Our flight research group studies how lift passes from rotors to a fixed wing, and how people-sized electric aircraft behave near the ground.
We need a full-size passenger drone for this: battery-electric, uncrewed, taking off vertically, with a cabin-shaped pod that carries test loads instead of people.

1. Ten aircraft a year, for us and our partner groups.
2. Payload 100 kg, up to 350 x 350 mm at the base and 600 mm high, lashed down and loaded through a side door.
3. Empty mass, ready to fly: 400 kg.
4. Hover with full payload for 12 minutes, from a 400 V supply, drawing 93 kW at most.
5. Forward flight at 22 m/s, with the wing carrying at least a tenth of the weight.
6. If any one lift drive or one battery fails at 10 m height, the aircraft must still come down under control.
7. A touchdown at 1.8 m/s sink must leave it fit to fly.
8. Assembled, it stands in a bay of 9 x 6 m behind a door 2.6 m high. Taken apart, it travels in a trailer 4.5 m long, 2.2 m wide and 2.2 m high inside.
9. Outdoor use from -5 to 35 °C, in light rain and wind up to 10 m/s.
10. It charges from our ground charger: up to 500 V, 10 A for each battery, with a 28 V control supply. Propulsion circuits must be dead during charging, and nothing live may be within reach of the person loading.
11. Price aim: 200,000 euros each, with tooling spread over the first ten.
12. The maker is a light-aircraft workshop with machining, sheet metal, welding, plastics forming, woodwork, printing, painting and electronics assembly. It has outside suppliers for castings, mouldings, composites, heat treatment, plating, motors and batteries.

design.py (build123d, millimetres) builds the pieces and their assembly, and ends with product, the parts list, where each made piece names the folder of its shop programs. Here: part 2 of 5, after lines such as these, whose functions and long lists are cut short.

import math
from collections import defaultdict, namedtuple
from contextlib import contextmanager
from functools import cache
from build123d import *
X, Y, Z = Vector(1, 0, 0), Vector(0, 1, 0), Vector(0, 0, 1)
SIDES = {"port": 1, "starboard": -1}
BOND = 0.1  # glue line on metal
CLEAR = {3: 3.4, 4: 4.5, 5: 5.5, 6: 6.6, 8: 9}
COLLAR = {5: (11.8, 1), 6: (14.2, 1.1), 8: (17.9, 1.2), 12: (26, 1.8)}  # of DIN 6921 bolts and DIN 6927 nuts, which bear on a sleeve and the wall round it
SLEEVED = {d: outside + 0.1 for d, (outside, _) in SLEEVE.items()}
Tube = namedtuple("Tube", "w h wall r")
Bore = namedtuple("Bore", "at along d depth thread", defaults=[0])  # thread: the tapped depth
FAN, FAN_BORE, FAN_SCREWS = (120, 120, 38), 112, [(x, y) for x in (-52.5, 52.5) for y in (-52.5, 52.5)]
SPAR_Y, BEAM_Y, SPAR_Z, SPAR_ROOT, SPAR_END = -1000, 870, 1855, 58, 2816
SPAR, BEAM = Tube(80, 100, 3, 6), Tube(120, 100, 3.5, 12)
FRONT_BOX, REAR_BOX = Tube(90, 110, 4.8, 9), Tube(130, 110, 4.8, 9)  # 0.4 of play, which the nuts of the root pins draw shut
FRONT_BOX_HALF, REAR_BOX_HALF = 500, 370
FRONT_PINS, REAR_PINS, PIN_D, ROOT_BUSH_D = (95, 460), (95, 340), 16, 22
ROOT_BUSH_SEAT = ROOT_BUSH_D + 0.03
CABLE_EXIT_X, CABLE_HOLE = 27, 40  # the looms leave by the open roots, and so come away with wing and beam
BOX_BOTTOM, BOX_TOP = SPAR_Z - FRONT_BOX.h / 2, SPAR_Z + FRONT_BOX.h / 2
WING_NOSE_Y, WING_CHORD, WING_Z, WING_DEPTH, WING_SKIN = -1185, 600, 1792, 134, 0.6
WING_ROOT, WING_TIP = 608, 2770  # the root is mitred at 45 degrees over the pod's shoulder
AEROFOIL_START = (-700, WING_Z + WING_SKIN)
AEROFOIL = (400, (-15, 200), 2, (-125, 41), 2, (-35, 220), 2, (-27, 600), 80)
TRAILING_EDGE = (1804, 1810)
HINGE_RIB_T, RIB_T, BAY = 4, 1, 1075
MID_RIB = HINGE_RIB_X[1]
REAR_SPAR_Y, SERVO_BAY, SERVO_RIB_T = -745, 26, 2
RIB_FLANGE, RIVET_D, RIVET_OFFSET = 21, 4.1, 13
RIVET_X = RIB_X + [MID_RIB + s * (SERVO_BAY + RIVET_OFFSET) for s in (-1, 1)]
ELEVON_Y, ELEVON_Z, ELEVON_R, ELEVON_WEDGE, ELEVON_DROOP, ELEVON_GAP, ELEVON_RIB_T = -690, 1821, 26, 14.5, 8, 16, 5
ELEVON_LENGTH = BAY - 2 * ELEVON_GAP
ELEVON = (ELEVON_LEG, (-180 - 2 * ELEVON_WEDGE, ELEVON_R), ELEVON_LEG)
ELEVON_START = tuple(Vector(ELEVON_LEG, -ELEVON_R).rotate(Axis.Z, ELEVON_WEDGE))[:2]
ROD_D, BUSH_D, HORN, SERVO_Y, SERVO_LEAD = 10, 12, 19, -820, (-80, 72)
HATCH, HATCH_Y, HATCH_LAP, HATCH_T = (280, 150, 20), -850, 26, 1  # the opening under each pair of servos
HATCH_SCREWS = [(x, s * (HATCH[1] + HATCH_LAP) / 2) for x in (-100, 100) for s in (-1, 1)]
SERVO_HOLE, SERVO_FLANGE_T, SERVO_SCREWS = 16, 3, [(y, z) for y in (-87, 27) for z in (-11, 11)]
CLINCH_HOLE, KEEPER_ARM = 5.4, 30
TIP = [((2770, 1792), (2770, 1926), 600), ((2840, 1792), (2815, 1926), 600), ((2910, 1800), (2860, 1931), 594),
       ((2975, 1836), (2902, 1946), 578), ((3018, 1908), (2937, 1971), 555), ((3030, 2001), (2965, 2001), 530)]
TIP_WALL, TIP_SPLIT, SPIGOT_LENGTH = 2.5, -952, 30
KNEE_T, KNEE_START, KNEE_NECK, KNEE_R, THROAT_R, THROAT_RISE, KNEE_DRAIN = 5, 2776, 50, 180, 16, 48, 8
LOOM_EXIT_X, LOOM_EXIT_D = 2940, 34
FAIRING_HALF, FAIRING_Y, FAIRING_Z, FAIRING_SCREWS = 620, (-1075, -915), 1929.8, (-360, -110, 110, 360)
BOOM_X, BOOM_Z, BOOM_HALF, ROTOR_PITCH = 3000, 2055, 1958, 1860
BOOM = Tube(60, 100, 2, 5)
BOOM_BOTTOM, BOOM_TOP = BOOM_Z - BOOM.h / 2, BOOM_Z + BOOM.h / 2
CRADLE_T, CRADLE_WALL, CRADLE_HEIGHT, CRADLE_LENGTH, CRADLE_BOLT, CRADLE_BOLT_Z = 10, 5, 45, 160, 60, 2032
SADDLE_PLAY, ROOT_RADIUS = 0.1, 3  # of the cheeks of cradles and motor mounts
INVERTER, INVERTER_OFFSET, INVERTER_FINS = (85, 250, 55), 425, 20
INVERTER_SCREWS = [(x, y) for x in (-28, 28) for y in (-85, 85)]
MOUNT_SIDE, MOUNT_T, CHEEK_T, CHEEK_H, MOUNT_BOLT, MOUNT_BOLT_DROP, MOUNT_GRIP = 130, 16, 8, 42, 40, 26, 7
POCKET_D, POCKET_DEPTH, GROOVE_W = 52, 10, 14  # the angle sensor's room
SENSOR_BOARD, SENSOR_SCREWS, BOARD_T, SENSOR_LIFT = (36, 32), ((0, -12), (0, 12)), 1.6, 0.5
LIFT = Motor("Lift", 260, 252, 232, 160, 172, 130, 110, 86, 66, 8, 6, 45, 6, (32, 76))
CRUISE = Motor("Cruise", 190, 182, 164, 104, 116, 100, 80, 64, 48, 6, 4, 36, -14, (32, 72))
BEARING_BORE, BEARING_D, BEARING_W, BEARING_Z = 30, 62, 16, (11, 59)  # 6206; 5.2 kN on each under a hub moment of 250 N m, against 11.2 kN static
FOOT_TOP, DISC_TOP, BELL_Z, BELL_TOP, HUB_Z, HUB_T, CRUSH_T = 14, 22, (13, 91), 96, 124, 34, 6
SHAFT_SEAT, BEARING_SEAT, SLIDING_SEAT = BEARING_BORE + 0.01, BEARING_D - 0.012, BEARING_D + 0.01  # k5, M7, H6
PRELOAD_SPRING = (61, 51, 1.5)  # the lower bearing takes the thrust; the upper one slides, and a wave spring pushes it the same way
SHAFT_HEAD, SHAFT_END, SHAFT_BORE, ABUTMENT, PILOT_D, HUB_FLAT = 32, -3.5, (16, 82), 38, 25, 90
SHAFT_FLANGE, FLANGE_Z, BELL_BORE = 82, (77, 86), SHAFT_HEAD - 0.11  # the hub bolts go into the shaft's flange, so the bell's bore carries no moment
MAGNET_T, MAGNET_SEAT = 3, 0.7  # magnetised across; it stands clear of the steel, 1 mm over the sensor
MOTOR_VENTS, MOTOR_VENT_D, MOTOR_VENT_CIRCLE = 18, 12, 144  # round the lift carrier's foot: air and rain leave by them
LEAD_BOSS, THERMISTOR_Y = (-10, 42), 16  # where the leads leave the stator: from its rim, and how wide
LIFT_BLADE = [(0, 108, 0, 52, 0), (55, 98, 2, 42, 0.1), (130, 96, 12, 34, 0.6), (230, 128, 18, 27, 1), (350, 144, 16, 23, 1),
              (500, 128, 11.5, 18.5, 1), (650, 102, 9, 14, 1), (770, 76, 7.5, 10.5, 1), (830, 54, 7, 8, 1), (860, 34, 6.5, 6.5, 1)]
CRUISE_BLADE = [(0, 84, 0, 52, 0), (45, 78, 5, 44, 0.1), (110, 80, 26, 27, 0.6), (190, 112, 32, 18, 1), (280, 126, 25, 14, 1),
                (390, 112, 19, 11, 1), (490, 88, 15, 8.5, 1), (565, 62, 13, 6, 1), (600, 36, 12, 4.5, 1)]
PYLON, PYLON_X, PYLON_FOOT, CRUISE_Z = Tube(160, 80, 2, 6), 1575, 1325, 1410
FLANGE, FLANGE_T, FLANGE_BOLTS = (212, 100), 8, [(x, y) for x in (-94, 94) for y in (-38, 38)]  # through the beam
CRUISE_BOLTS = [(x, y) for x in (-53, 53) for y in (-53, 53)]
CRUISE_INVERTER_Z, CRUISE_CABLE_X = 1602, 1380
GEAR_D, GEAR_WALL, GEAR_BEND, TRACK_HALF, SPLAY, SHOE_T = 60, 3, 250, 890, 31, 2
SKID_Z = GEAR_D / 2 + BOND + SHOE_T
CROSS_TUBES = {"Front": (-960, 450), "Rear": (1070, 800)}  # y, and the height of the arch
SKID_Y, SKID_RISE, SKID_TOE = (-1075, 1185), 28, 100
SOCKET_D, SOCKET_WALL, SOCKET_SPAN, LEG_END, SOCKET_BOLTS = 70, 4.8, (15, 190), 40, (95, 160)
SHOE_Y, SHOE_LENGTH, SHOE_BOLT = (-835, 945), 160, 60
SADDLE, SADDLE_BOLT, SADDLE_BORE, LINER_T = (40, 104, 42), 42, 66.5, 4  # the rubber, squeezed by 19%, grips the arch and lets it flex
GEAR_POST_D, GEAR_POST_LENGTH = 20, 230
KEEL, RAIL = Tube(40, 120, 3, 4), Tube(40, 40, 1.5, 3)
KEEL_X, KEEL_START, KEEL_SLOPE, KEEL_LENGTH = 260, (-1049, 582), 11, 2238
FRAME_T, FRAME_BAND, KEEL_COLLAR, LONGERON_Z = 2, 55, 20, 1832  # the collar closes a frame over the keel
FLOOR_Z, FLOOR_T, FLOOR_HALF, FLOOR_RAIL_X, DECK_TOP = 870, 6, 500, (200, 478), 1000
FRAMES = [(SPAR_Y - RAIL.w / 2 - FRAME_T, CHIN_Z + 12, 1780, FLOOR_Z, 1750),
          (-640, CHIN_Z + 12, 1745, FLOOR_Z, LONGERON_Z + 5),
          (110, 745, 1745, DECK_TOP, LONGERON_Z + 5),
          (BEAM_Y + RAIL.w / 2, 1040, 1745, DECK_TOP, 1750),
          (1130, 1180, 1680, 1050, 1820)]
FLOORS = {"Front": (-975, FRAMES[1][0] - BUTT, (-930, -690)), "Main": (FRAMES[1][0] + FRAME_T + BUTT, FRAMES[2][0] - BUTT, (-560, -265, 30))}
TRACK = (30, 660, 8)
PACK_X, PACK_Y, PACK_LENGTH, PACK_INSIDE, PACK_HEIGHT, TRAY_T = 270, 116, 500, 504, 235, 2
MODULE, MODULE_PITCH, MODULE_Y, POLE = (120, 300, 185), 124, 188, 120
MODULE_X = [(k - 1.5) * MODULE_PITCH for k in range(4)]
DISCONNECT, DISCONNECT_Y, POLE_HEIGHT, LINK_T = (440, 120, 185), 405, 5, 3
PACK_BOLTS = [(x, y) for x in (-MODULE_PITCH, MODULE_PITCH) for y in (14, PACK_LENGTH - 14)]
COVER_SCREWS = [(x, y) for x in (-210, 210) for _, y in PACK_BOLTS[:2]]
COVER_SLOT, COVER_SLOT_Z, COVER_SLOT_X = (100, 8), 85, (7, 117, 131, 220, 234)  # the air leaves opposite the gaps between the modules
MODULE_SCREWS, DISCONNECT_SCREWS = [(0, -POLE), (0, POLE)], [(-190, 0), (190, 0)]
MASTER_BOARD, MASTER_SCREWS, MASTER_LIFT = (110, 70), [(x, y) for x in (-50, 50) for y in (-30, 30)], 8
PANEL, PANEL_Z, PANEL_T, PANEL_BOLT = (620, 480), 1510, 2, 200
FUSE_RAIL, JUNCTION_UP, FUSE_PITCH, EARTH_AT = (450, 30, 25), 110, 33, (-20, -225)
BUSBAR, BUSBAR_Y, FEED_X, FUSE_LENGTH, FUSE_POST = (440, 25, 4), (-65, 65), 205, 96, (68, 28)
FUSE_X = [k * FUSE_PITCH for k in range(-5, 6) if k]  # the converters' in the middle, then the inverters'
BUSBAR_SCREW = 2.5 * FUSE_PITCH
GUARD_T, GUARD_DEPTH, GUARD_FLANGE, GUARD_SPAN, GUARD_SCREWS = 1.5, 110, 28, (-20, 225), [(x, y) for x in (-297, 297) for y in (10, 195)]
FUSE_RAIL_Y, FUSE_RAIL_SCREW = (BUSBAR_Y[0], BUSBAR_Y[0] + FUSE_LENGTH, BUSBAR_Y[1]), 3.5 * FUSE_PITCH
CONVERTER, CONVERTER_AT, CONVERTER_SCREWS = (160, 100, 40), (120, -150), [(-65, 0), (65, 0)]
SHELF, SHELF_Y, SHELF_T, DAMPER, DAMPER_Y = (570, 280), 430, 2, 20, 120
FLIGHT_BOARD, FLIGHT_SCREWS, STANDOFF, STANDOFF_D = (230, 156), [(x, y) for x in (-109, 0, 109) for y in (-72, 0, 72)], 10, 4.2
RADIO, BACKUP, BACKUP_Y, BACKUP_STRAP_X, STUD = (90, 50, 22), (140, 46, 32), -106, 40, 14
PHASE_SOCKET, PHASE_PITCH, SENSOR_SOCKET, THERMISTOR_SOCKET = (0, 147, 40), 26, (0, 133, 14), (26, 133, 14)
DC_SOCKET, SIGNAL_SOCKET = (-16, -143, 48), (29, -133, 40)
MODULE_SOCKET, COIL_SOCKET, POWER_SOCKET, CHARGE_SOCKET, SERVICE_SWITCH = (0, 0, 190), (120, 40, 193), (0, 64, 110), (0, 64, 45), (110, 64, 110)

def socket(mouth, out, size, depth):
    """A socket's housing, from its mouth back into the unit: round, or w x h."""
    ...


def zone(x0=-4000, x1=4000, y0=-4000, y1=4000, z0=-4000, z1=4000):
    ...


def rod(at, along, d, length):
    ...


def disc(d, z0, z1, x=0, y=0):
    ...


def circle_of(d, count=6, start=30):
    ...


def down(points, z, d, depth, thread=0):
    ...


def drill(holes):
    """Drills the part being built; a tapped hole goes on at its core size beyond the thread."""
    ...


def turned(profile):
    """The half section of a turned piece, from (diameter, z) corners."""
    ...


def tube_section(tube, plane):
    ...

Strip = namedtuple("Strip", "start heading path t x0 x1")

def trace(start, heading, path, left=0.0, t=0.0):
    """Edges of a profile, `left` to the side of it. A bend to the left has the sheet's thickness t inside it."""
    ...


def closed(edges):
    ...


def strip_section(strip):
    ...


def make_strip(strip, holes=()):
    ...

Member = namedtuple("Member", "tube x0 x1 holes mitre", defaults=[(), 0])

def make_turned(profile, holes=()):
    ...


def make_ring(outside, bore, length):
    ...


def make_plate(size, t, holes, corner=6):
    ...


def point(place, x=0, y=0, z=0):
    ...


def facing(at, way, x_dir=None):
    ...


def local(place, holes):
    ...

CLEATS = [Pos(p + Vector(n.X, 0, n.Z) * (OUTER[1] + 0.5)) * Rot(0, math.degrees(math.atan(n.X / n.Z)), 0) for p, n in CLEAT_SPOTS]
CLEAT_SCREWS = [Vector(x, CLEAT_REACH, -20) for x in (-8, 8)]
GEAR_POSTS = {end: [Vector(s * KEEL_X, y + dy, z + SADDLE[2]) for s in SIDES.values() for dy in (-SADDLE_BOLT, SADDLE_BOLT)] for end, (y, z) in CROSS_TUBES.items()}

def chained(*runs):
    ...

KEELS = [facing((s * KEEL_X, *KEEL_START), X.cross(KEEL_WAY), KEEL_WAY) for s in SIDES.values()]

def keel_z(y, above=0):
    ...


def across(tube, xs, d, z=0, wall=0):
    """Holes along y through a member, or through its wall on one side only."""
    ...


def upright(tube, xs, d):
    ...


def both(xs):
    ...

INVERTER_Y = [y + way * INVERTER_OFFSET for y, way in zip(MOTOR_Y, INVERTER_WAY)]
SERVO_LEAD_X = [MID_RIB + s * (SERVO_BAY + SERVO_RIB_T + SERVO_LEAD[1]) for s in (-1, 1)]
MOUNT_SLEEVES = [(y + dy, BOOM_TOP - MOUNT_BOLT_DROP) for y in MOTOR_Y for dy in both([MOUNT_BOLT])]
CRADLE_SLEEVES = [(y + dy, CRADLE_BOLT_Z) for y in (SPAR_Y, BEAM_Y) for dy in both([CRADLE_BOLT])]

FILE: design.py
def boom():
    holes = [h for y, z in MOUNT_SLEEVES + CRADLE_SLEEVES for h in across(BOOM, [y], SLEEVED[8], z - BOOM_Z)]
    holes += [h for y in INVERTER_Y for dz, dy in INVERTER_SCREWS for h in across(BOOM, [y + dy], SLEEVED[5], dz)]
    return Member(BOOM, -BOOM_HALF, BOOM_HALF, holes)


MEMBERS = {
    "Keel": Member(KEEL, 0, KEEL_LENGTH, local(KEELS[0], [Bore(Vector(p.X, p.Y, keel_z(p.Y, KEEL.h / 2 + 4)), -Z, GEAR_POST_D, KEEL.h + 10) for posts in GEAR_POSTS.values() for p in posts[:2]])),
    "Front post": Member(RAIL, keel_z(SPAR_Y, KEEL.h / 2), BOX_BOTTOM, mitre=KEEL_SLOPE),
    "Rear post": Member(RAIL, keel_z(BEAM_Y, KEEL.h / 2), BOX_BOTTOM, across(RAIL, [PANEL_Z + z for z in both([PANEL_BOLT])], SLEEVED[6]), KEEL_SLOPE),
    "Longeron": Member(RAIL, SPAR_Y + FRONT_BOX.w / 2, BEAM_Y - REAR_BOX.w / 2, upright(RAIL, [SHELF_Y + y for y in both([DAMPER_Y])], SLEEVED[5])),
    "Floor rail": Member(RAIL, FRAMES[0][0] + FRAME_T, FRAMES[2][0], upright(RAIL, [y for floor in FLOORS.values() for y in floor[2]], SLEEVED[6])),
    "Battery rail": Member(RAIL, FRAMES[2][0] + FRAME_T, FRAMES[3][0], upright(RAIL, [PACK_Y + y for _, y in PACK_BOLTS[:2]], SLEEVED[8])),
    "Front centre box": Member(FRONT_BOX, -FRONT_BOX_HALF, FRONT_BOX_HALF, across(FRONT_BOX, both(FRONT_PINS), PIN_D) + across(FRONT_BOX, both([CABLE_EXIT_X]), CABLE_HOLE, wall=1)
                               + down([(x, 0) for x in FAIRING_SCREWS], FRONT_BOX.h / 2, 4, 8, 8)
                               + [Bore(point(cleat, *at) - (0, SPAR_Y, SPAR_Z), Y, 4, 8, 8) for cleat in CLEATS for at in CLEAT_SCREWS]),
    "Rear centre box": Member(REAR_BOX, -REAR_BOX_HALF, REAR_BOX_HALF, across(REAR_BOX, both(REAR_PINS), PIN_D) + across(REAR_BOX, both([CABLE_EXIT_X]), CABLE_HOLE, wall=-1)),
    "Wing spar": Member(SPAR, SPAR_ROOT, SPAR_END, across(SPAR, FRONT_PINS, ROOT_BUSH_SEAT) + across(SPAR, RIVET_X, RIVET_D, wall=1) + across(SPAR, RIVET_X, RIVET_D, wall=-1)
                        + across(SPAR, SERVO_LEAD_X, SERVO_HOLE, wall=1)),
    "Rear beam": Member(BEAM, SPAR_ROOT, SPAR_END, across(BEAM, REAR_PINS, ROOT_BUSH_SEAT)
                        + down([(PYLON_X + x, y) for x, y in FLANGE_BOLTS], BEAM.h / 2, SLEEVED[8], BEAM.h)
                        + across(BEAM, [CRUISE_CABLE_X], CABLE_HOLE, wall=1)),
    "Port boom": boom(),
    "Starboard boom": boom(),
    "Pylon": Member(PYLON, PYLON_FOOT, SPAR_Z - BEAM.h / 2 - FLANGE_T, down([(CRUISE_Z + a, b) for a, b in CRUISE_BOLTS], PYLON.h / 2, SLEEVED[8], PYLON.h)
                    + down([(CRUISE_INVERTER_Z + b, a) for a, b in INVERTER_SCREWS], PYLON.h / 2, SLEEVED[5], PYLON.h)),
}
GEAR_POST_HOLES = [Bore(Vector(), Z, 8, 28, 22)]
TRACK_HOLES = down([(0, y - FLOORS["Main"][2][1]) for y in FLOORS["Main"][2]], TRACK[2], CLEAR[6], TRACK[2]) + down([(0, y) for y in both((60, 150, 240))], TRACK[2], 8, TRACK[2], TRACK[2])


def make_gear_post():
    with BuildPart() as post:
        add(disc(GEAR_POST_D, 0, GEAR_POST_LENGTH))
        drill(GEAR_POST_HOLES)
    return post.part


def make_floor(which):
    front, rear, bolts = FLOORS[which]
    return make_plate((2 * FLOOR_HALF, rear - front), FLOOR_T, [([(x, y - (front + rear) / 2) for x in both(FLOOR_RAIL_X) for y in bolts], 7)], 20)


def make_block(size, holes):
    with BuildPart() as block:
        Box(*size, align=(Align.CENTER, Align.CENTER, Align.MIN))
        if holes:
            drill(holes)
    return block.part


# ======== Landing gear ========

LEG_WAY = Z.rotate(Axis.Y, -SPLAY)  # up the port legs
SKID_PATH = (SKID_TOE, (SKID_RISE, GEAR_BEND), SKID_Y[1] - SKID_Y[0], (SKID_RISE, GEAR_BEND), SKID_TOE)
SKID_START = tuple(trace((SKID_Y[0], 0), 180, ((-SKID_RISE, GEAR_BEND), SKID_TOE))[-1] @ 1)[:2]
SKID_HOLES = [Bore(Vector(-GEAR_D / 2, y + dy, 0), X, CLEAR[6], GEAR_D) for y in SHOE_Y for dy in both([SHOE_BOLT])]
SOCKET_HOLES = [Bore(Vector(-SOCKET_D / 2, 0, z), X, CLEAR[8], SOCKET_D) for z in SOCKET_BOLTS]
SHOE = Strip((-SKID_Z, 10), -90, (10, (180, GEAR_D / 2 + BOND), 10), SHOE_T, -SHOE_LENGTH / 2, SHOE_LENGTH / 2)
SHOE_HOLES = [Bore(Vector(x, -SKID_Z, 0), Y, CLEAR[6], 2 * SKID_Z) for x in both([SHOE_BOLT])]


def cross_tube(end):
    """Start, heading and path of a cross tube in (x, z), from its starboard foot, and its bolt holes."""
    leg = (CROSS_TUBES[end][1] - SKID_Z) / LEG_WAY.Z
    corner = GEAR_BEND * math.tan(math.radians(90 - SPLAY) / 2)
    straight, bend = leg - LEG_END - corner, (SPLAY - 90, GEAR_BEND)
    foot, out = Vector(TRACK_HALF, 0, SKID_Z), Y.cross(LEG_WAY)
    flip = lambda v, s: Vector(s * v.X, 0, v.Z)
    holes = [Bore(flip(foot + LEG_WAY * up + out * GEAR_D / 2, s), flip(-out, s), CLEAR[8], GEAR_D) for s in SIDES.values() for up in SOCKET_BOLTS]
    start = foot + LEG_WAY * LEG_END
    return (-start.X, start.Z), 90 - SPLAY, (straight, bend, 2 * (TRACK_HALF + leg * LEG_WAY.X - corner), bend, straight), holes


def make_gear_tube(wall, plane, start, heading, path, holes):
    line = plane * Wire(trace(start, heading, path))
    with BuildPart() as tube:
        with BuildSketch(Plane(line @ 0, z_dir=line % 0)):
            Circle(GEAR_D / 2)
            Circle(GEAR_D / 2 - wall, mode=Mode.SUBTRACT)
        sweep(path=line)
        drill(holes)
    return tube.part


def make_skid_socket():
    with BuildPart() as stub:
        add(disc(SOCKET_D, *SOCKET_SPAN))
        add(disc(SOCKET_D - 2 * SOCKET_WALL, *SOCKET_SPAN), mode=Mode.SUBTRACT)
        add(rod(Y * -SOCKET_D, Y, GEAR_D + 2 * BOND, 2 * SOCKET_D), mode=Mode.SUBTRACT)  # coped to the skid
        drill(SOCKET_HOLES)
    return stub.part


SADDLE_HOLES = down([(0, y) for y in both([SADDLE_BOLT])], 0, CLEAR[8], SADDLE[2])


def make_gear_saddle():
    with BuildPart() as saddle:
        Box(*SADDLE, align=(Align.CENTER, Align.CENTER, Align.MAX))
        add(rod(X * -SADDLE[0], X, SADDLE_BORE, 2 * SADDLE[0]), mode=Mode.SUBTRACT)
        drill(SADDLE_HOLES)
    return saddle.part


def make_saddle_liner():
    with BuildPart() as liner:
        with BuildSketch(Plane.YZ):
            Circle(SADDLE_BORE / 2)
            Circle(SADDLE_BORE / 2 - LINER_T, mode=Mode.SUBTRACT)
            Rectangle(SADDLE[1], SADDLE[2], align=(Align.CENTER, Align.MAX), mode=Mode.INTERSECT)
        extrude(amount=SADDLE[0] / 2, both=True)
    return liner.part


# ======== Wing ========

def aerofoil(outward):
    return trace(AEROFOIL_START, 180, AEROFOIL, outward)


def rear_spar():
    """A channel whose flanges lie on the lower and the upper skin."""
    t, r, flange = 0.8, 1.5, 18
    top = aerofoil(-BOND - t - r)[-1]
    way, y, z = top % 0, REAR_SPAR_Y + t + r, AEROFOIL_START[1] + BOND + t
    web = (top @ 0).Y + (y - (top @ 0).X) * way.Y / way.X - z - r
    return Strip((y + flange, z), 180, (flange, (-90, r), web, (math.degrees(math.asin(way.Y)) - 90, r), flange), t, 0, BAY - SERVO_BAY - HINGE_RIB_T / 2)


WING_STRIPS = {s: Strip(AEROFOIL_START, 180, AEROFOIL, WING_SKIN, *sorted((s * (WING_ROOT - 2 * WING_DEPTH), s * WING_TIP))) for s in SIDES.values()}
ELEVON_SKIN = Strip(ELEVON_START, 180 + ELEVON_WEDGE, ELEVON, 0.5, 0, ELEVON_LENGTH)
ELEVON_RIB_HOLES = down([(0, HORN)], ELEVON_RIB_T, 5, ELEVON_RIB_T, ELEVON_RIB_T)
BUSH_LENGTH = ELEVON_RIB_T + ELEVON_GAP - HINGE_RIB_T / 2 - 0.4  # its collar is shut in between the two ribs
ELEVON_BUSH = [(ROD_D + 0.2, 0), (BUSH_D - 0.5, 0), (BUSH_D + 0.08, 0.5), (BUSH_D + 0.08, ELEVON_RIB_T), (16, ELEVON_RIB_T), (16, BUSH_LENGTH), (ROD_D + 0.2, BUSH_LENGTH)]
ELEVON_EDGE = [(y, s * ((ELEVON_R - BOND / 2) / math.cos(math.radians(ELEVON_WEDGE)) - y * math.tan(math.radians(ELEVON_WEDGE)))) for y, s in ((90, -1), (102, -1), (102, 1), (90, 1))]
KEEPER_HOLES = down([(ELEVON_Y - KEEPER_ARM, ELEVON_Z)], HINGE_RIB_T, 4, HINGE_RIB_T, HINGE_RIB_T)
CRADLE_HALF = BOOM.w / 2 + SADDLE_PLAY + CRADLE_WALL
CRADLE_HOLES = [Bore(Vector(x, -CRADLE_HALF, CRADLE_BOLT_Z - BOOM_BOTTOM), Y, CLEAR[8], 2 * CRADLE_HALF) for x in both([CRADLE_BOLT])]
# The knee's outer and inner wall, in (x, z): start, heading and path
KNEE_LOW, KNEE_HIGH, KNEE_TOP, THROAT_TURN = SPAR_Z - SPAR.h / 2 - KNEE_T, SPAR_Z + SPAR.h / 2, BOOM_BOTTOM - CRADLE_T, THROAT_R + KNEE_T + THROAT_RISE
SOLE = ((KNEE_START, KNEE_LOW), 0, (BOOM_X + KNEE_NECK / 2 - KNEE_R - KNEE_START, (90, KNEE_R - KNEE_T), KNEE_TOP - KNEE_LOW - KNEE_R))
THROAT = ((KNEE_START, KNEE_HIGH), 0, (BOOM_X - KNEE_NECK / 2 + KNEE_T - THROAT_TURN - KNEE_START, (45, THROAT_R), THROAT_RISE * math.sqrt(2), (45, THROAT_R), KNEE_TOP - KNEE_HIGH - THROAT_TURN))
THROAT_EYE, THROAT_WAY = trace(*THROAT, KNEE_T, KNEE_T)[2] @ 0.5, Z.rotate(Axis.X, 45)
SOLE_HOLES = down([(0, SPAR_END + KNEE_DRAIN)], KNEE_LOW + KNEE_T, KNEE_DRAIN, KNEE_T)
THROAT_HOLES = [Bore(Vector(0, THROAT_EYE.X, THROAT_EYE.Y), -THROAT_WAY, CABLE_HOLE, KNEE_T)]


def make_wing_skin(side):
    strip = WING_STRIPS[side]
    inside = Shell.extrude(Plane.YZ.offset(strip.x0) * Wire(aerofoil(0)), X * (strip.x1 - strip.x0))
    outboard = facing((side * WING_ROOT, 0, WING_Z), (side, 0, 1)) * zone(z0=0)
    mitred = Shell([face for band in inside.faces() for face in (band & outboard).faces()])
    with BuildPart() as skin:
        add(Solid.thicken(mitred, math.copysign(WING_SKIN, -mitred.faces().sort_by(Axis.Z)[0].normal_at().Z)))
        with BuildSketch(Plane.XY.offset(WING_Z)):
            with Locations((side * MID_RIB, HATCH_Y)):
                RectangleRounded(*HATCH)
                with Locations(*HATCH_SCREWS):
                    Circle(CLEAR[4] / 2)
        extrude(amount=2 * WING_SKIN, both=True, mode=Mode.SUBTRACT)
    return skin.part


def make_servo_hatch():
    return make_plate([size + 2 * HATCH_LAP for size in HATCH[:2]], HATCH_T, [(HATCH_SCREWS, 5)], HATCH[2])


def rib_web(kind, inset=0):
    """In (y, z); inset: how far the web stands back from skin and spar, for the bends of its flanges."""
    with BuildSketch(mode=Mode.PRIVATE) as web:
        add(closed(aerofoil(-BOND - inset)))
        with Locations((REAR_SPAR_Y - BOND, SPAR_Z)):
            Rectangle(WING_CHORD, WING_CHORD, align=(Align.MIN, Align.CENTER), mode=Mode.SUBTRACT)
        with Locations((SPAR_Y, SPAR_Z)):
            RectangleRounded(SPAR.w + 2 * (BOND + inset), SPAR.h + 2 * BOND, 2, mode=Mode.SUBTRACT)
        for y, z, d in [(-1105, 1850, 60)] + [(-895, 1852, 70), (-800, 1842, 50)] * (kind != "servo"):
            with Locations((y, z)):
                Circle(d / 2, mode=Mode.SUBTRACT)
        if kind == "servo":  # the slot is open below: servo, arm and pushrod swing down through the hatch
            with Locations((SERVO_Y, ELEVON_Z)):
                with Locations((0, -HORN)):
                    SlotCenterToCenter(2 * HORN, 16, rotation=90, mode=Mode.SUBTRACT)
                with Locations(*SERVO_SCREWS):
                    Circle(CLINCH_HOLE / 2, mode=Mode.SUBTRACT)
        if kind in ("hinge", "tip"):
            with Locations((ELEVON_Y, ELEVON_Z)):
                Circle(20)
                Rectangle(ELEVON_Y - REAR_SPAR_Y + 1, 40, align=(Align.MAX, Align.CENTER))
                Circle(ROD_D / 2 + BOND, mode=Mode.SUBTRACT)
    return web.sketch


def make_rib(kind):
    with BuildPart() as rib:
        extrude(rib_web(kind), HINGE_RIB_T)
        if kind == "hinge":
            drill(KEEPER_HOLES)
    return rib.part


def rib_flanges(kind):
    """The sheet's thickness, and each flange's frame (x along it, y out to the face that it lies on), profile and rivet hole."""
    t, low, top = SERVO_RIB_T if kind == "servo" else RIB_T, AEROFOIL_START[1] + BOND, aerofoil(0)[7]
    spans = [(Vector(SPAR_Y + s * (SPAR.w / 2 + BOND), SPAR_Z - s * 30), Vector(SPAR_Y + s * (SPAR.w / 2 + BOND), SPAR_Z + s * 30)) for s in (-1, 1)]
    spans += [(top @ (k / 5 + 0.05), top @ (k / 5 + 0.15)) for k in range(5)]
    spans += [(Vector(HATCH_Y - HATCH[1] / 2 - 5 if kind == "servo" else REAR_SPAR_Y - 10, low), Vector(AEROFOIL_START[0] - AEROFOIL[0] + 5, low))]
    flange = lambda length: Strip((-2 * t - 2, 0), 0, (2, (90, t), RIB_FLANGE - 2 * t), t, -length / 2, length / 2)
    return t, [(facing((a + b) / 2, Z, b - a), flange((b - a).length), [Bore(Z * RIVET_OFFSET, -Y, RIVET_D, t)] * (k < 2)) for k, (a, b) in enumerate(spans)]


def make_flanged_rib(kind, mirrored=False):
    t, flanges = rib_flanges(kind)
    web, bent = rib_web(kind, 2 * t + 1), [place * make_strip(strip, holes) for place, strip, holes in flanges]
    with BuildPart() as rib:
        extrude(web, t)
        add(bent)
        if mirrored:
            mirror(about=Plane.XY.offset(t / 2), mode=Mode.REPLACE)
    return rib.part


def make_elevon_edge():
    """A wedge that closes the trailing edge, and makes the elevon a torsion box."""
    with BuildPart() as edge:
        with BuildSketch(Plane.YZ):
            Polygon(*ELEVON_EDGE, align=None)
        extrude(amount=ELEVON_LENGTH)
    return edge.part


def make_rod_keeper():
    """One screw frees the hinge rod, and with it both elevons."""
    with BuildPart() as keeper:
        with BuildSketch():
            with Locations((-KEEPER_ARM / 2, 0)):
                SlotCenterToCenter(KEEPER_ARM, 22)
            Circle(ROD_D / 2 + BOND, mode=Mode.SUBTRACT)
            with Locations((-KEEPER_ARM, 0)):
                Circle(CLEAR[4] / 2, mode=Mode.SUBTRACT)
        extrude(amount=HINGE_RIB_T)
    return keeper.part


def make_elevon_rib():
    with BuildPart() as rib:
        with BuildSketch():
            add(closed(trace(*ELEVON_SKIN[:3], -BOND)))
            Rectangle(170, 100, mode=Mode.INTERSECT)
            Circle(BUSH_D / 2, mode=Mode.SUBTRACT)
            with Locations((34, 0)):
                Circle(10, mode=Mode.SUBTRACT)
        extrude(amount=ELEVON_RIB_T)
        drill(ELEVON_RIB_HOLES)
    return rib.part


def knee_wall(profile, tube):
    return Strip(*profile, KNEE_T, -tube.w / 2, tube.w / 2)


def make_knee_plate():
    with BuildPart() as knee:
        extrude(chained(trace(*SOLE, 0, KNEE_T), [edge.reversed() for edge in trace(*THROAT, KNEE_T, KNEE_T)[::-1]]), KNEE_T)
    return knee.part


def make_root_plug(tube):
    """Its nose leads the spar into the centre box, and it keeps the loom off the sawn edge."""
    inset = 2 * (tube.wall + BOND)
    with BuildPart() as plug:
        for z, less in ((0, 0), (6, inset)):
            with BuildSketch(Plane.XY.offset(z)):
                RectangleRounded(tube.w - less, tube.h - less, tube.r)
        loft()
        with BuildSketch():
            RectangleRounded(tube.w - inset, tube.h - inset, tube.r - tube.wall)
        extrude(amount=-12)
        with BuildSketch():
            RectangleRounded(tube.w - inset - 4, tube.h - inset - 4, tube.r - tube.wall)
        extrude(amount=12, both=True, mode=Mode.SUBTRACT)
    return plug.part


def make_cradle():
    with BuildPart() as cradle:
        add(zone(-CRADLE_LENGTH / 2, CRADLE_LENGTH / 2, -CRADLE_HALF, CRADLE_HALF, -CRADLE_T, CRADLE_HEIGHT))
        with BuildSketch(Plane.YZ):
            RectangleRounded(BOOM.w + 2 * SADDLE_PLAY, BOOM.h, ROOT_RADIUS, align=(Align.CENTER, Align.MIN))
        extrude(amount=CRADLE_LENGTH, both=True, mode=Mode.SUBTRACT)
        drill(CRADLE_HOLES)
    return cradle.part


@cache
def tip_body(wall):
    edges = aerofoil(WING_SKIN)
    marks = ((0, (0, 0.25, 0.5, 0.7, 0.87, 1)), (1, (0.6,)), (3, (0, 0.25, 0.5, 0.75, 1)), (5, (0.25, 0.6, 1)), (7, (0.25, 0.5, 0.75, 1)), (8, (1,)))
    points = [edges[k] @ u for k, us in marks for u in us]
    tail = [Vector(WING_NOSE_Y + WING_CHORD, z) for z in TRAILING_EDGE]
    shape = [((p.X - WING_NOSE_Y) / WING_CHORD, (p.Y - WING_Z) / WING_DEPTH) for p in (tail[0], *points, tail[1])]
    steps = [math.dist((a[0] * 6, a[1]), (b[0] * 6, b[1])) for a, b in zip(shape, shape[1:])]
    sections = []
    for (x0, z0), (x1, z1), chord in TIP:
        low, rise = Vector(x0, WING_NOSE_Y + wall, z0), Vector(x1 - x0, 0, z1 - z0)
        low, rise = low + rise.normalized() * wall, rise - rise.normalized() * 2 * wall
        curve = Edge.make_spline([low + Y * s * (chord - 8 * wall) + rise * h for s, h in shape], parameters=[sum(steps[:k]) for k in range(len(shape))])
        sections.append(Wire([curve, Edge.make_line(curve @ 1, curve @ 0)]))
    return Solid.make_loft(sections)


def tip_screws(x):
    """Seat and inward way of the three screws round the nose of a tip."""
    edges = aerofoil(WING_SKIN - 0.8)
    return [(Vector(x, p.X, p.Y), Vector(0, w.Y, -w.X)) for p, w in ((edges[k] @ u, edges[k] % u) for k, u in ((1, 0.1), (3, 0.45), (5, 0.6)))]


def make_wing_tip(side, part):
    """Printed in two lengths, bonded and filled."""
    with BuildPart() as tip:
        add(tip_body(0))
        add(tip_body(TIP_WALL), mode=Mode.SUBTRACT)
        add(zone(y1=TIP_SPLIT) if part == "nose" else zone(y0=TIP_SPLIT), mode=Mode.INTERSECT)
        add(zone(y0=SPAR_Y - CRADLE_LENGTH / 2 - 1, y1=SPAR_Y + CRADLE_LENGTH / 2 + 1, z0=KNEE_TOP - KNEE_T), mode=Mode.SUBTRACT)
        if part == "nose":
            add(disc(LOOM_EXIT_D, KNEE_HIGH, BOOM_BOTTOM, LOOM_EXIT_X, SPAR_Y), mode=Mode.SUBTRACT)
            seats = tip_screws(WING_TIP + SPIGOT_LENGTH / 2)
            drill([Bore(p, -n, 9, 3) for p, n in seats])
            drill([Bore(p - n, n, CLEAR[4], 6) for p, n in seats])
        if side < 0:
            mirror(about=Plane.YZ, mode=Mode.REPLACE)
    return tip.part


def make_tip_spigot():
    with BuildPart() as spigot:
        with BuildSketch(Plane.YZ):
            add(closed(aerofoil(WING_SKIN - TIP_WALL - 1.6)))
            with Locations((SPAR_Y - SPAR.w / 2 - 10, SPAR_Z)):
                Rectangle(WING_CHORD, WING_CHORD, align=(Align.MIN, Align.CENTER), mode=Mode.SUBTRACT)
            with Locations((-1108, 1852)):
                Circle(40, mode=Mode.SUBTRACT)
        extrude(amount=SPIGOT_LENGTH / 2, both=True)
        with Locations(facing(*tip_screws(0)[2])):  # a boss under the top screw, where the tip rises
            add(disc(9, 1.15, 5))
        drill([Bore(p, n, 3.4, 18) for p, n in tip_screws(0)])
    return spigot.part


def make_roof_fairing():
    return make_plate((2 * FAIRING_HALF, FAIRING_Y[1] - FAIRING_Y[0]), 1, [([(x, SPAR_Y - sum(FAIRING_Y) / 2) for x in FAIRING_SCREWS], 5)])


def make_pylon_plate():
    return make_plate(FLANGE, FLANGE_T, [(FLANGE_BOLTS, CLEAR[8]), ([(-38, 0), (38, 0)], 60)], 12)


def make_boom_cap():
    with BuildPart() as cap:
        with BuildSketch():
            RectangleRounded(BOOM.w, BOOM.h, BOOM.r)
        extrude(amount=3)
        inset = 2 * (BOOM.wall + BOND)
        extrude(tube_section(Tube(BOOM.w - inset, BOOM.h - inset, 2, 3), Plane.XY), -15)
    return cap.part


# ======== Drives ========

def carrier(m):
    top, lower, upper = BEARING_Z[1] + BEARING_W, BEARING_Z[0] + BEARING_W, BEARING_Z[1] - PRELOAD_SPRING[2]
    rim, pilot, neck, waist = m.stator_circle + 12, m.bore - 0.05, BEARING_D + 10, BEARING_D - 7
    profile = [(BEARING_D + 1, 0), (m.foot, 0), (m.foot, FOOT_TOP), (rim, FOOT_TOP), (rim, DISC_TOP), (pilot, DISC_TOP), (pilot, DISC_TOP + 1.5), (pilot - 1, DISC_TOP + 2),
               (neck, DISC_TOP + 2), (neck, top), (BEARING_D + 1, top), (SLIDING_SEAT, top - 0.5), (SLIDING_SEAT, upper), (waist, upper), (waist, lower), (BEARING_SEAT, lower), (BEARING_SEAT, 0.5)]
    holes = [Bore(Vector(x, y), Z, 8, DISC_TOP + 2, 16) for x, y in circle_of(m.foot_circle)]
    holes += [Bore(Vector(x, y, FOOT_TOP), Z, CLEAR[5], DISC_TOP - FOOT_TOP) for x, y in circle_of(m.stator_circle)]
    if m is LIFT:
        holes += [Bore(Vector(x, y, FOOT_TOP), Z, MOTOR_VENT_D, DISC_TOP + 2 - FOOT_TOP) for x, y in circle_of(MOTOR_VENT_CIRCLE, MOTOR_VENTS, 0)]
    return profile, holes


def bell(m):
    low, top, seat, web = *BELL_Z, m.ring + 0.1, FLANGE_Z[1]
    profile = [(seat + 1, low), (m.bell, low), (m.bell, top - 3), (m.bell - 6, top), (m.hub, top), (m.hub, BELL_TOP), (BELL_BORE + 1, BELL_TOP), (BELL_BORE, BELL_TOP - 0.5),
               (BELL_BORE, web + 0.5), (BELL_BORE + 1, web), (m.ring - 8, web), (m.ring - 8, m.stack[1] + 2), (seat, m.stack[1] + 2), (seat, low + 0.5)]
    holes = down(circle_of(m.hub_circle), BELL_TOP, CLEAR[m.bolt], BELL_TOP - web) + down(circle_of((m.ring + m.hub) / 2, m.windows, 30), top, m.window, top - web)
    return profile, holes + down(circle_of(m.ring - 20, 12, 15), top, 4, top - web, top - web)  # for the balancing screws


def hub_spacer(m):
    profile = [(SHAFT_HEAD + 1, BELL_TOP), (m.hub, BELL_TOP), (m.hub, HUB_Z), (PILOT_D - 0.2, HUB_Z), (PILOT_D - 0.2, HUB_Z + 9), (PILOT_D - 2.2, HUB_Z + 10), (16, HUB_Z + 10),
               (16, BELL_TOP + 8), (SHAFT_HEAD, BELL_TOP + 8), (SHAFT_HEAD, BELL_TOP + 0.5)]
    return profile, down(circle_of(m.hub_circle), HUB_Z, CLEAR[m.bolt], HUB_Z - BELL_TOP)


SHAFT_THREAD, SHAFT_TOP, SHAFT_PILOT = (1, BEARING_Z[0] - 1), BELL_TOP + 6, SHAFT_HEAD - 0.05  # M30 x 1.5
SHAFT = [(0, SHAFT_END + MAGNET_SEAT), (6.1, SHAFT_END + MAGNET_SEAT), (6.1, SHAFT_END), (12, SHAFT_END), (12, SHAFT_THREAD[0]),
         (BEARING_BORE - 2, SHAFT_THREAD[0]), (BEARING_BORE, SHAFT_THREAD[0] + 1), (BEARING_BORE, SHAFT_THREAD[1]), (BEARING_BORE - 2.2, SHAFT_THREAD[1]), (BEARING_BORE - 2.2, SHAFT_THREAD[1] + 3),
         (SHAFT_SEAT - 1, SHAFT_THREAD[1] + 3), (SHAFT_SEAT, SHAFT_THREAD[1] + 3.5), (SHAFT_SEAT, BEARING_Z[1] + BEARING_W), (ABUTMENT, BEARING_Z[1] + BEARING_W), (ABUTMENT, FLANGE_Z[0]),
         (SHAFT_FLANGE, FLANGE_Z[0]), (SHAFT_FLANGE, FLANGE_Z[1]), (SHAFT_PILOT, FLANGE_Z[1]), (SHAFT_PILOT, SHAFT_TOP - 0.5), (SHAFT_PILOT - 1, SHAFT_TOP),
         (SHAFT_BORE[0], SHAFT_TOP), (SHAFT_BORE[0], SHAFT_TOP - SHAFT_BORE[1]), (0, SHAFT_TOP - SHAFT_BORE[1] - 0.3 * SHAFT_BORE[0])]
SHAFT_CLOCK = {LIFT: 0, CRUISE: 30}  # one shaft serves both motors: its flange has both bolt circles
SHAFT_HOLES = [h for m, turn in SHAFT_CLOCK.items() for h in down(circle_of(m.hub_circle, start=30 - turn), FLANGE_Z[1], m.bolt, *[FLANGE_Z[1] - FLANGE_Z[0]] * 2)]

# Outside, bore and length of the ring on the shaft, and of the sawn sleeves
RINGS = {"Bearing spacer": (ABUTMENT, BEARING_BORE + 0.2, BEARING_Z[1] - BEARING_Z[0] - BEARING_W), "Hinge rod": (ROD_D, ROD_D - 3, 2 * (BAY + HINGE_RIB_T)),
         "Fairing spacer": (12, 5, FAIRING_Z - BOX_TOP), "Wing root bush": (ROOT_BUSH_D, PIN_D, SPAR.w), "Beam root bush": (ROOT_BUSH_D, PIN_D, BEAM.w)}


def make_crush_plate(m):
    with BuildPart() as plate:
        with BuildSketch():
            Circle(m.hub / 2)
            if m is CRUISE:  # a lift rotor's plate is closed: it keeps the rain out of the wood and the hollow shaft
                Circle(8, mode=Mode.SUBTRACT)
            with Locations(*circle_of(m.hub_circle)):
                Circle(CLEAR[m.bolt] / 2, mode=Mode.SUBTRACT)
        extrude(amount=CRUSH_T)
    return plate.part


CHEEK_OUT = BOOM.w / 2 + SADDLE_PLAY + CHEEK_T
CHEEK_HOLES = [Bore(Vector(s * CHEEK_OUT, y, -MOUNT_T - MOUNT_BOLT_DROP), X * -s, CLEAR[8], CHEEK_T) for s in (-1, 1) for y in both([MOUNT_BOLT])]


def make_mount(m):
    """The motor's seat, with the angle sensor's pocket; on a boom it has two cheeks."""
    with BuildPart() as mount:
        Box(MOUNT_SIDE, MOUNT_SIDE, MOUNT_T, align=(Align.CENTER, Align.CENTER, Align.MAX))
        with BuildSketch():
            Circle(POCKET_D / 2)
            Rectangle(MOUNT_SIDE, GROOVE_W, align=(Align.MIN, Align.CENTER))
        extrude(amount=-POCKET_DEPTH, mode=Mode.SUBTRACT)
        if m is LIFT:
            with BuildSketch(Plane.XY.offset(-MOUNT_T)):
                with Locations(*[(x, 0) for x in both([CHEEK_OUT - CHEEK_T / 2])]):
                    Rectangle(CHEEK_T, MOUNT_SIDE)
            extrude(amount=-CHEEK_H)
            fillet([e for e in mount.edges().filter_by(Axis.Y).filter_by_position(Axis.Z, -MOUNT_T - 1, 1 - MOUNT_T) if abs(e.center().X) < CHEEK_OUT + 1], ROOT_RADIUS)
            drill(CHEEK_HOLES)
        else:
            drill(down(CRUISE_BOLTS, 0, 8, MOUNT_T))
        drill(down(circle_of(m.foot_circle), 0, CLEAR[8], MOUNT_T) + down(SENSOR_SCREWS, 0, 3, MOUNT_T))
        drill(down(circle_of(m.foot_circle), -MOUNT_GRIP, 15, MOUNT_T))
    return mount.part


def make_sensor_seal():
    """It shuts the sensor's pocket round the cable; the motor's foot squeezes it into the groove."""
    with BuildPart() as seal:
        add(zone(BEARING_D / 2, BEARING_D / 2 + 7, -GROOVE_W / 2, GROOVE_W / 2, -POCKET_DEPTH, 1.2))
        add(rod(Z * -5.7, X, 5, MOUNT_SIDE), mode=Mode.SUBTRACT)
    return seal.part


def blade_section(r, chord, pitch, thick, foil, hand):
    """Upper and lower face at x = r, between a blunt leading and trailing edge."""
    lead = hand if r >= 0 else -hand
    faces = []
    for up in (1, -1):
        points = []
        for k in range(9):
            c = math.cos(math.radians(14 + 19 * k))
            height = up * thick / 2 * math.sqrt(1 - c * c) * (1 + 0.45 * foil * lead * c) + 0.03 * foil * chord * (1 - c * c)
            points.append(Vector(r, c * chord / 2, height).rotate(Axis.X, lead * pitch))
        faces.append(Edge.make_spline(points[::up], parameters=list(range(9))))
    return Wire([faces[0], Edge.make_line(faces[0] @ 1, faces[1] @ 0), faces[1], Edge.make_line(faces[1] @ 1, faces[0] @ 0)])


@cache
def blades(m, hand):
    rows = LIFT_BLADE if m is LIFT else CRUISE_BLADE
    return Solid.make_loft([blade_section(*row, hand) for row in [(-r, *rest) for r, *rest in rows[:0:-1]] + rows])


def make_airscrew(m, hand):
    with BuildPart() as airscrew:
        add(blades(m, hand))
        add([zone(-HUB_FLAT, HUB_FLAT, z0=HUB_T / 2), zone(-HUB_FLAT, HUB_FLAT, z1=-HUB_T / 2)], mode=Mode.SUBTRACT)
        drill(down(circle_of(m.hub_circle), HUB_T / 2, CLEAR[m.bolt], HUB_T) + down([(0, 0)], HUB_T / 2, PILOT_D, HUB_T))
    return airscrew.part


# ======== Batteries and electrics ========

PACK_SEAL = (10, 3)  # foam, squeezed to 2 by the cover's edge: drips stay out
TRAY_WALL = PACK_HEIGHT + PACK_SEAL[0] / 2 - 2 * TRAY_T
TRAY = Strip((-PACK_INSIDE / 2 - TRAY_T, TRAY_WALL + 2 * TRAY_T), -90, (TRAY_WALL, (90, TRAY_T), PACK_INSIDE - 2 * TRAY_T, (90, TRAY_T), TRAY_WALL), TRAY_T, 0, PACK_LENGTH)
UNIT_SCREWS = [(x + dx, MODULE_Y + dy) for x in MODULE_X for dx, dy in MODULE_SCREWS] + [(dx, DISCONNECT_Y + dy) for dx, dy in DISCONNECT_SCREWS]
TRAY_HOLES = down([(y, x) for x, y in UNIT_SCREWS], TRAY_T, CLEAR[6], TRAY_T) + down([(y, x) for x, y in PACK_BOLTS], TRAY_T, 10, TRAY_T)
TRAY_HOLES += down([(y, x) for x, y in COVER_SCREWS], TRAY_T, CLEAR[5], TRAY_T)
COVER_T, COVER_FLANGE = 1, 28
COVER_WALL = PACK_HEIGHT - TRAY_T - 4 * COVER_T
COVER = Strip((0, TRAY_T), 0, (COVER_FLANGE, (90, 1), COVER_WALL, (-90, 1), PACK_LENGTH - 2 * COVER_FLANGE - 6, (-90, 1), COVER_WALL, (90, 1), COVER_FLANGE),
              COVER_T, TRAY_T - PACK_INSIDE / 2, PACK_INSIDE / 2 - TRAY_T)
MASTER_Z = TRAY_T + DISCONNECT[2] + MASTER_LIFT
# All blind, so that solid laminate lies between the live screws and the panel
FUSE_RAIL_HOLES = down([(x, 0) for x in FUSE_X + both([BUSBAR_SCREW])], FUSE_RAIL[2], 5, 16, 13.5) + [Bore(Vector(x, 0), Z, 5, 15, 12) for x in both([FUSE_RAIL_SCREW])]
# Studs are clinched into the bars, so each lug is squeezed between copper and a steel nut, and the laminate only carries the bar
STUD_HOLES = down([(x, 0) for x in FUSE_X], BUSBAR[2], 5, BUSBAR[2]) + down([(x, 0) for x in both([FEED_X])], BUSBAR[2], 8, BUSBAR[2])
PANEL_BOLTS = [(x, y) for x in both([KEEL_X]) for y in both([PANEL_BOLT])]
RAIL_SCREWS = [(x, JUNCTION_UP + y) for x in both([FUSE_RAIL_SCREW]) for y in FUSE_RAIL_Y]
PANEL_SCREWS = [(cx + x, CONVERTER_AT[1] + y) for cx in both(CONVERTER_AT[:1]) for x, y in CONVERTER_SCREWS]
DAMPERS = [(x, y) for x in both([KEEL_X]) for y in both([DAMPER_Y])]
COVER_HOLES = down(PACK_BOLTS, TRAY_T + COVER_T, 10, COVER_T) + down(COVER_SCREWS, TRAY_T + COVER_T, 6, COVER_T)
COVER_HOLES += down([(0, MODULE_Y)], PACK_HEIGHT, FAN_BORE, COVER_T) + down([(x, MODULE_Y + y) for x, y in FAN_SCREWS], PACK_HEIGHT, 5, COVER_T)
# For the power plug, the charge plug, the service switch and the master board's plug: x, z and size
COVER_WINDOWS = [(at[0], TRAY_T + at[2], size) for at, size in ((POWER_SOCKET, (80, 50, 5)), (CHARGE_SOCKET, (40, 30, 5)), (SERVICE_SWITCH, (70, 70, 5)))] + [(0, MASTER_Z + 6, (30, 24, 5))]
GUARD_WALL, GUARD_BEND = GUARD_DEPTH - 5 * GUARD_T, 2 * GUARD_T
GUARD = Strip((-PANEL[0] / 2, 0), 0, (GUARD_FLANGE, (90, GUARD_BEND), GUARD_WALL, (-90, GUARD_BEND), PANEL[0] - 2 * GUARD_FLANGE - 10 * GUARD_T, (-90, GUARD_BEND), GUARD_WALL, (90, GUARD_BEND), GUARD_FLANGE),
              GUARD_T, *GUARD_SPAN)
GUARD_HOLES = down([(y, x) for x, y in GUARD_SCREWS], GUARD_T, 6, GUARD_T)


def make_battery_cover():
    with BuildPart() as cover:
        extrude(strip_section(COVER), COVER.x1 - COVER.x0, dir=X)
        drill(COVER_HOLES)
        with BuildSketch(Plane.XZ.offset(-PACK_LENGTH)):
            for x, z, size in COVER_WINDOWS:
                with Locations((x, z)):
                    RectangleRounded(*size)
        extrude(amount=2 * COVER_FLANGE, mode=Mode.SUBTRACT)
        with BuildSketch(Plane.XZ):
            with Locations(*[(x, COVER_SLOT_Z) for x in both(COVER_SLOT_X)]):
                SlotOverall(*COVER_SLOT, rotation=90)
        extrude(amount=-2 * COVER_FLANGE, mode=Mode.SUBTRACT)
    return cover.part


def make_pack_seal():
    (wide, t), length = PACK_SEAL, PACK_LENGTH - 2 * COVER_FLANGE - 3 * COVER_T
    with BuildPart() as seal:
        with BuildSketch(Plane.YZ):
            for s, mode in ((1, Mode.ADD), (-1, Mode.SUBTRACT)):
                Rectangle(length + s * wide, PACK_HEIGHT - TRAY_T + s * wide / 2, align=(Align.CENTER, Align.MIN), mode=mode)
        extrude(amount=t / 2, both=True)
    return seal.part


def make_module_link():
    return make_plate((MODULE_PITCH + 24, 24), LINK_T, [([(x, 0) for x in both([MODULE_PITCH / 2])], 7)])


def make_busbar():
    return make_plate(BUSBAR, BUSBAR[2], [([(h.at.X, 0)], h.d) for h in STUD_HOLES] + [([(x, 0) for x in both([BUSBAR_SCREW])], CLEAR[5])], 4)


def make_equipment_panel():
    return make_plate(PANEL, PANEL_T, [(PANEL_BOLTS, 7.5), ([*RAIL_SCREWS, *PANEL_SCREWS, *GUARD_SCREWS, EARTH_AT], CLEAR[5])], 12)


def make_avionics_tray():
    strap_holes = [(x, BACKUP_Y + y) for x in both([BACKUP_STRAP_X]) for y in both([BACKUP[1] / 2 + 2.5])]
    return make_plate(SHELF, SHELF_T, [(DAMPERS, CLEAR[5]), (FLIGHT_SCREWS, STANDOFF_D), (strap_holes, 10), ([(x, y) for x in both([170]) for y in both([65])], 100)], 12)


# ======== Bought parts, to their outer sizes ========

def hexagon(flats, z):
    return Pos(0, 0, z) * Face(Wire.make_polygon(circle_of(flats / math.cos(math.pi / 6), start=0)))


SPANNER = {5: 8, 6: 10, 8: 13, 12: 18}


def make_screw(standard, d, length):
    with BuildPart() as screw:
        add(disc(d, -length, 0))
        if standard == "DIN6921":
            add(disc(COLLAR[d][0], 0, COLLAR[d][1]))
            extrude(hexagon(SPANNER[d], 0), {5: 5.4, 8: 8.1}[d])
        elif standard == "ISO4017":
            extrude(hexagon(SPANNER[d], 0), {6: 4, 8: 5.3, 12: 7.5}[d])
        else:
            head, high, key = {"ISO4762": {3: (5.5, 3, 2.5), 5: (8.5, 5, 4), 6: (10, 6, 5), 8: (13, 8, 6)},
                               "ISO7380": {3: (5.7, 1.65, 2), 4: (7.6, 2.2, 2.5), 5: (9.5, 2.75, 3), 6: (10.5, 3.3, 4)},
                               "TAPPING": {3.5: (6.6, 2.9, 2.5), 4.2: (8, 3.5, 3)}}[standard][d]
            crown = head * (0.9 if standard == "ISO4762" else 0.55)
            revolve(turned([(0, 0), (head, 0), (head, high * (0.9 if standard == "ISO4762" else 0.3)), (crown, high), (0, high)]), Axis.Z)
            extrude(hexagon(key, high), -0.55 * high, mode=Mode.SUBTRACT)
    return screw.part


def make_stud(d, length):
    return make_turned([(0, 0), (d, 0), (d, length - 0.6), (d - 1.2, length), (0, length)])


def make_nut(d, flats, high, collar=0):
    with BuildPart() as nut:
        extrude(hexagon(flats, 0), high)
        revolve(turned([(0, 0), (flats, 0), (flats * 1.2, flats * 0.06), (flats * 1.2, high), (0, high)]), Axis.Z, mode=Mode.INTERSECT)
        if collar:
            add(disc(0.94 * flats, high, collar))
        add(disc(d, 0, high + collar), mode=Mode.SUBTRACT)
    return nut.part


def make_lock_nut(d):
    return make_nut(d, SPANNER[d], *{5: (4.7, 6.2), 6: (5.2, 7), 8: (6.8, 9.2)}[d])


FLANGE_NUT = {5: (5, 6.2), 6: (6, 7.3), 8: (7.6, 9.4), 12: (11.6, 13.8)}  # height of the hexagon, and over all


def make_flange_nut(d):
    with BuildPart() as nut:
        add(make_nut(d, SPANNER[d], *FLANGE_NUT[d]))
        add(make_ring(COLLAR[d][0], d, COLLAR[d][1]))
    return nut.part


def make_shaft_nut():
    with BuildPart() as nut:
        revolve(turned([(BEARING_BORE, 0), (ABUTMENT, 0), (45, 2), (45, 9), (BEARING_BORE, 9)]), Axis.Z)
        with PolarLocations(22.5, 4):
            Box(4, 5, 20, mode=Mode.SUBTRACT)
    return nut.part


def make_bearing_ring(outer):
    """Balls, cage and seals are drawn as part of the outer ring."""
    gap = 0.4 * outer
    seat, land, track, side = (BEARING_BORE, BEARING_D)[outer], 40.4 + gap, 37 + gap, 4 + gap / 20
    return make_turned([(seat, 0), (land, 0), (land, side), (track, side), (track, BEARING_W - side), (land, BEARING_W - side), (land, BEARING_W), (seat, BEARING_W)])


def make_fan():
    """Frame, hub and guard; the impeller is left off."""
    with BuildPart() as fan:
        with BuildSketch():
            RectangleRounded(*FAN[:2], 6)
            Circle(FAN_BORE / 2, mode=Mode.SUBTRACT)
            Circle(24)
            with Locations(*FAN_SCREWS):
                Circle(1.7, mode=Mode.SUBTRACT)
        extrude(amount=FAN[2])
        with BuildSketch(Plane.XY, Plane.XY.offset(FAN[2] - 2)):
            with GridLocations(9, 1, 11, 1):
                Rectangle(2, FAN_BORE + 2)
        extrude(amount=2)
    return fan.part


def make_air_probe():
    with BuildPart() as probe:
        revolve(turned(puck(36, 5)), Axis.Z)
        with BuildSketch():
            SlotOverall(22, 9, rotation=90)
        extrude(amount=48)
        add(rod(Z * 42, Y, 7, 85))
        add(rod((0, 75, 42), Y, 3, 10), mode=Mode.SUBTRACT)
    return probe.part


def blind_rivet(grip):
    return [(2, 1.3), (5, 1.3), (8, 0.4), (8, 0), (4, 0), (4, -grip), (5.6, -grip), (5.6, -grip - 2), (4, -grip - 4), (2, -grip - 4)]


def make_stator(m):
    yoke, coil = m.stator_circle + 12, m.stator - 5
    with BuildPart() as stator:
        revolve(turned([(m.bore, DISC_TOP), (yoke, DISC_TOP), (yoke, m.stack[0] - 7), (coil, m.stack[0] - 7), (coil, m.stack[0]), (m.stator, m.stack[0]), (m.stator, m.stack[1]),
                        (coil, m.stack[1]), (coil, m.stack[1] + 7), (yoke, m.stack[1] + 7), (yoke, m.stack[1]), (m.bore, m.stack[1])]), Axis.Z)
        with BuildSketch(Plane.XY.offset(m.leads)):
            with Locations((m.stator / 2 + LEAD_BOSS[0], 0)):
                SlotOverall(LEAD_BOSS[1], 10, rotation=90)
        extrude(amount=m.stack[0] - m.leads)
        drill([Bore(Vector(x, y, DISC_TOP), Z, 5, 12) for x, y in circle_of(m.stator_circle, start=0)])
    return stator.part


def make_inverter():
    wide, long, high = INVERTER
    with BuildPart() as inverter:
        Box(*INVERTER, align=(Align.CENTER, Align.CENTER, Align.MIN))
        with BuildSketch(Plane.XY.offset(high)):
            with GridLocations((wide - 3) / 8, 1, 9, 1):
                Rectangle(3, long)
        extrude(amount=INVERTER_FINS)
        add([socket(Vector(PHASE_SOCKET) + X * k * PHASE_PITCH, Y, 18, 25) for k in (-1, 0, 1)])
        add([socket(SENSOR_SOCKET, Y, 10, 12), socket(THERMISTOR_SOCKET, Y, 10, 12), socket(SIGNAL_SOCKET, -Y, 10, 12), socket(DC_SOCKET, -Y, 40, 20)])
        drill([Bore(Vector(x, y), Z, 5, 12) for x, y in INVERTER_SCREWS])
    return inverter.part


def make_inverter_strap():
    """A band round the boom and the inverter on it."""
    wide, high = INVERTER[0] / 2, INVERTER[2] + INVERTER_FINS
    with BuildPart() as strap:
        with BuildSketch(Plane.XZ):
            with Locations((0, -BOOM.w / 2)):
                RectangleRounded(BOOM.h, BOOM.w, BOOM.r)
            Polygon((-BOOM.h / 2, -BOOM.r), (BOOM.h / 2, -BOOM.r), (BOOM.h / 2, 0), (wide, high), (-wide, high), (-BOOM.h / 2, 0), align=None)
            inside = faces()[0]
            offset(amount=1.2)
            add(inside, mode=Mode.SUBTRACT)
        extrude(amount=12, both=True)
    return strap.part


def make_battery_strap():
    """A band round the backup battery, through the tray."""
    with BuildPart() as strap:
        with BuildSketch(Plane.YZ):
            RectangleRounded(BACKUP[1] + 2, BACKUP[2] + SHELF_T + 2, 1)
            Rectangle(BACKUP[1], BACKUP[2] + SHELF_T, mode=Mode.SUBTRACT)
        extrude(amount=4, both=True)
    return strap.part


def make_servo_case():
    with BuildPart() as case:
        add(zone(0, 90, SERVO_LEAD[0], 20, -20, 20))
        fillet(case.edges().filter_by(Axis.X), 4)
        add(zone(0, SERVO_FLANGE_T, SERVO_SCREWS[0][0] - 6, SERVO_SCREWS[-1][0] + 6, -16, 16))
        drill([Bore(Vector(0, y, z), X, CLEAR[4], SERVO_FLANGE_T) for y, z in SERVO_SCREWS] + [Bore(Vector(), X, 12.1, 20)])
    return case.part


def make_servo_arm():
    inner, outer = ELEVON_GAP - SERVO_BAY - SERVO_RIB_T, -6
    with BuildPart() as arm:
        with BuildSketch(Plane.YZ.offset(inner)):
            with Locations((0, HORN / 2)):
                SlotCenterToCenter(HORN, 14, rotation=90)
        extrude(amount=outer - inner)
        add(rod(X * outer, X, 12, 19.9 - outer))
        drill([Bore(Vector(inner, 0, HORN), X, 5, outer - inner)])
    return arm.part


def make_pushrod():
    length = ELEVON_Y - SERVO_Y
    with BuildPart() as link:
        add([rod(Vector(-3.9, y), X, 15, 7.8) for y in (0, length)])
        add(rod(Y * 5, Y, 6, length - 10))
        drill([Bore(Vector(-4, y), X, 6.05, 8) for y in (0, length)])
    return link.part
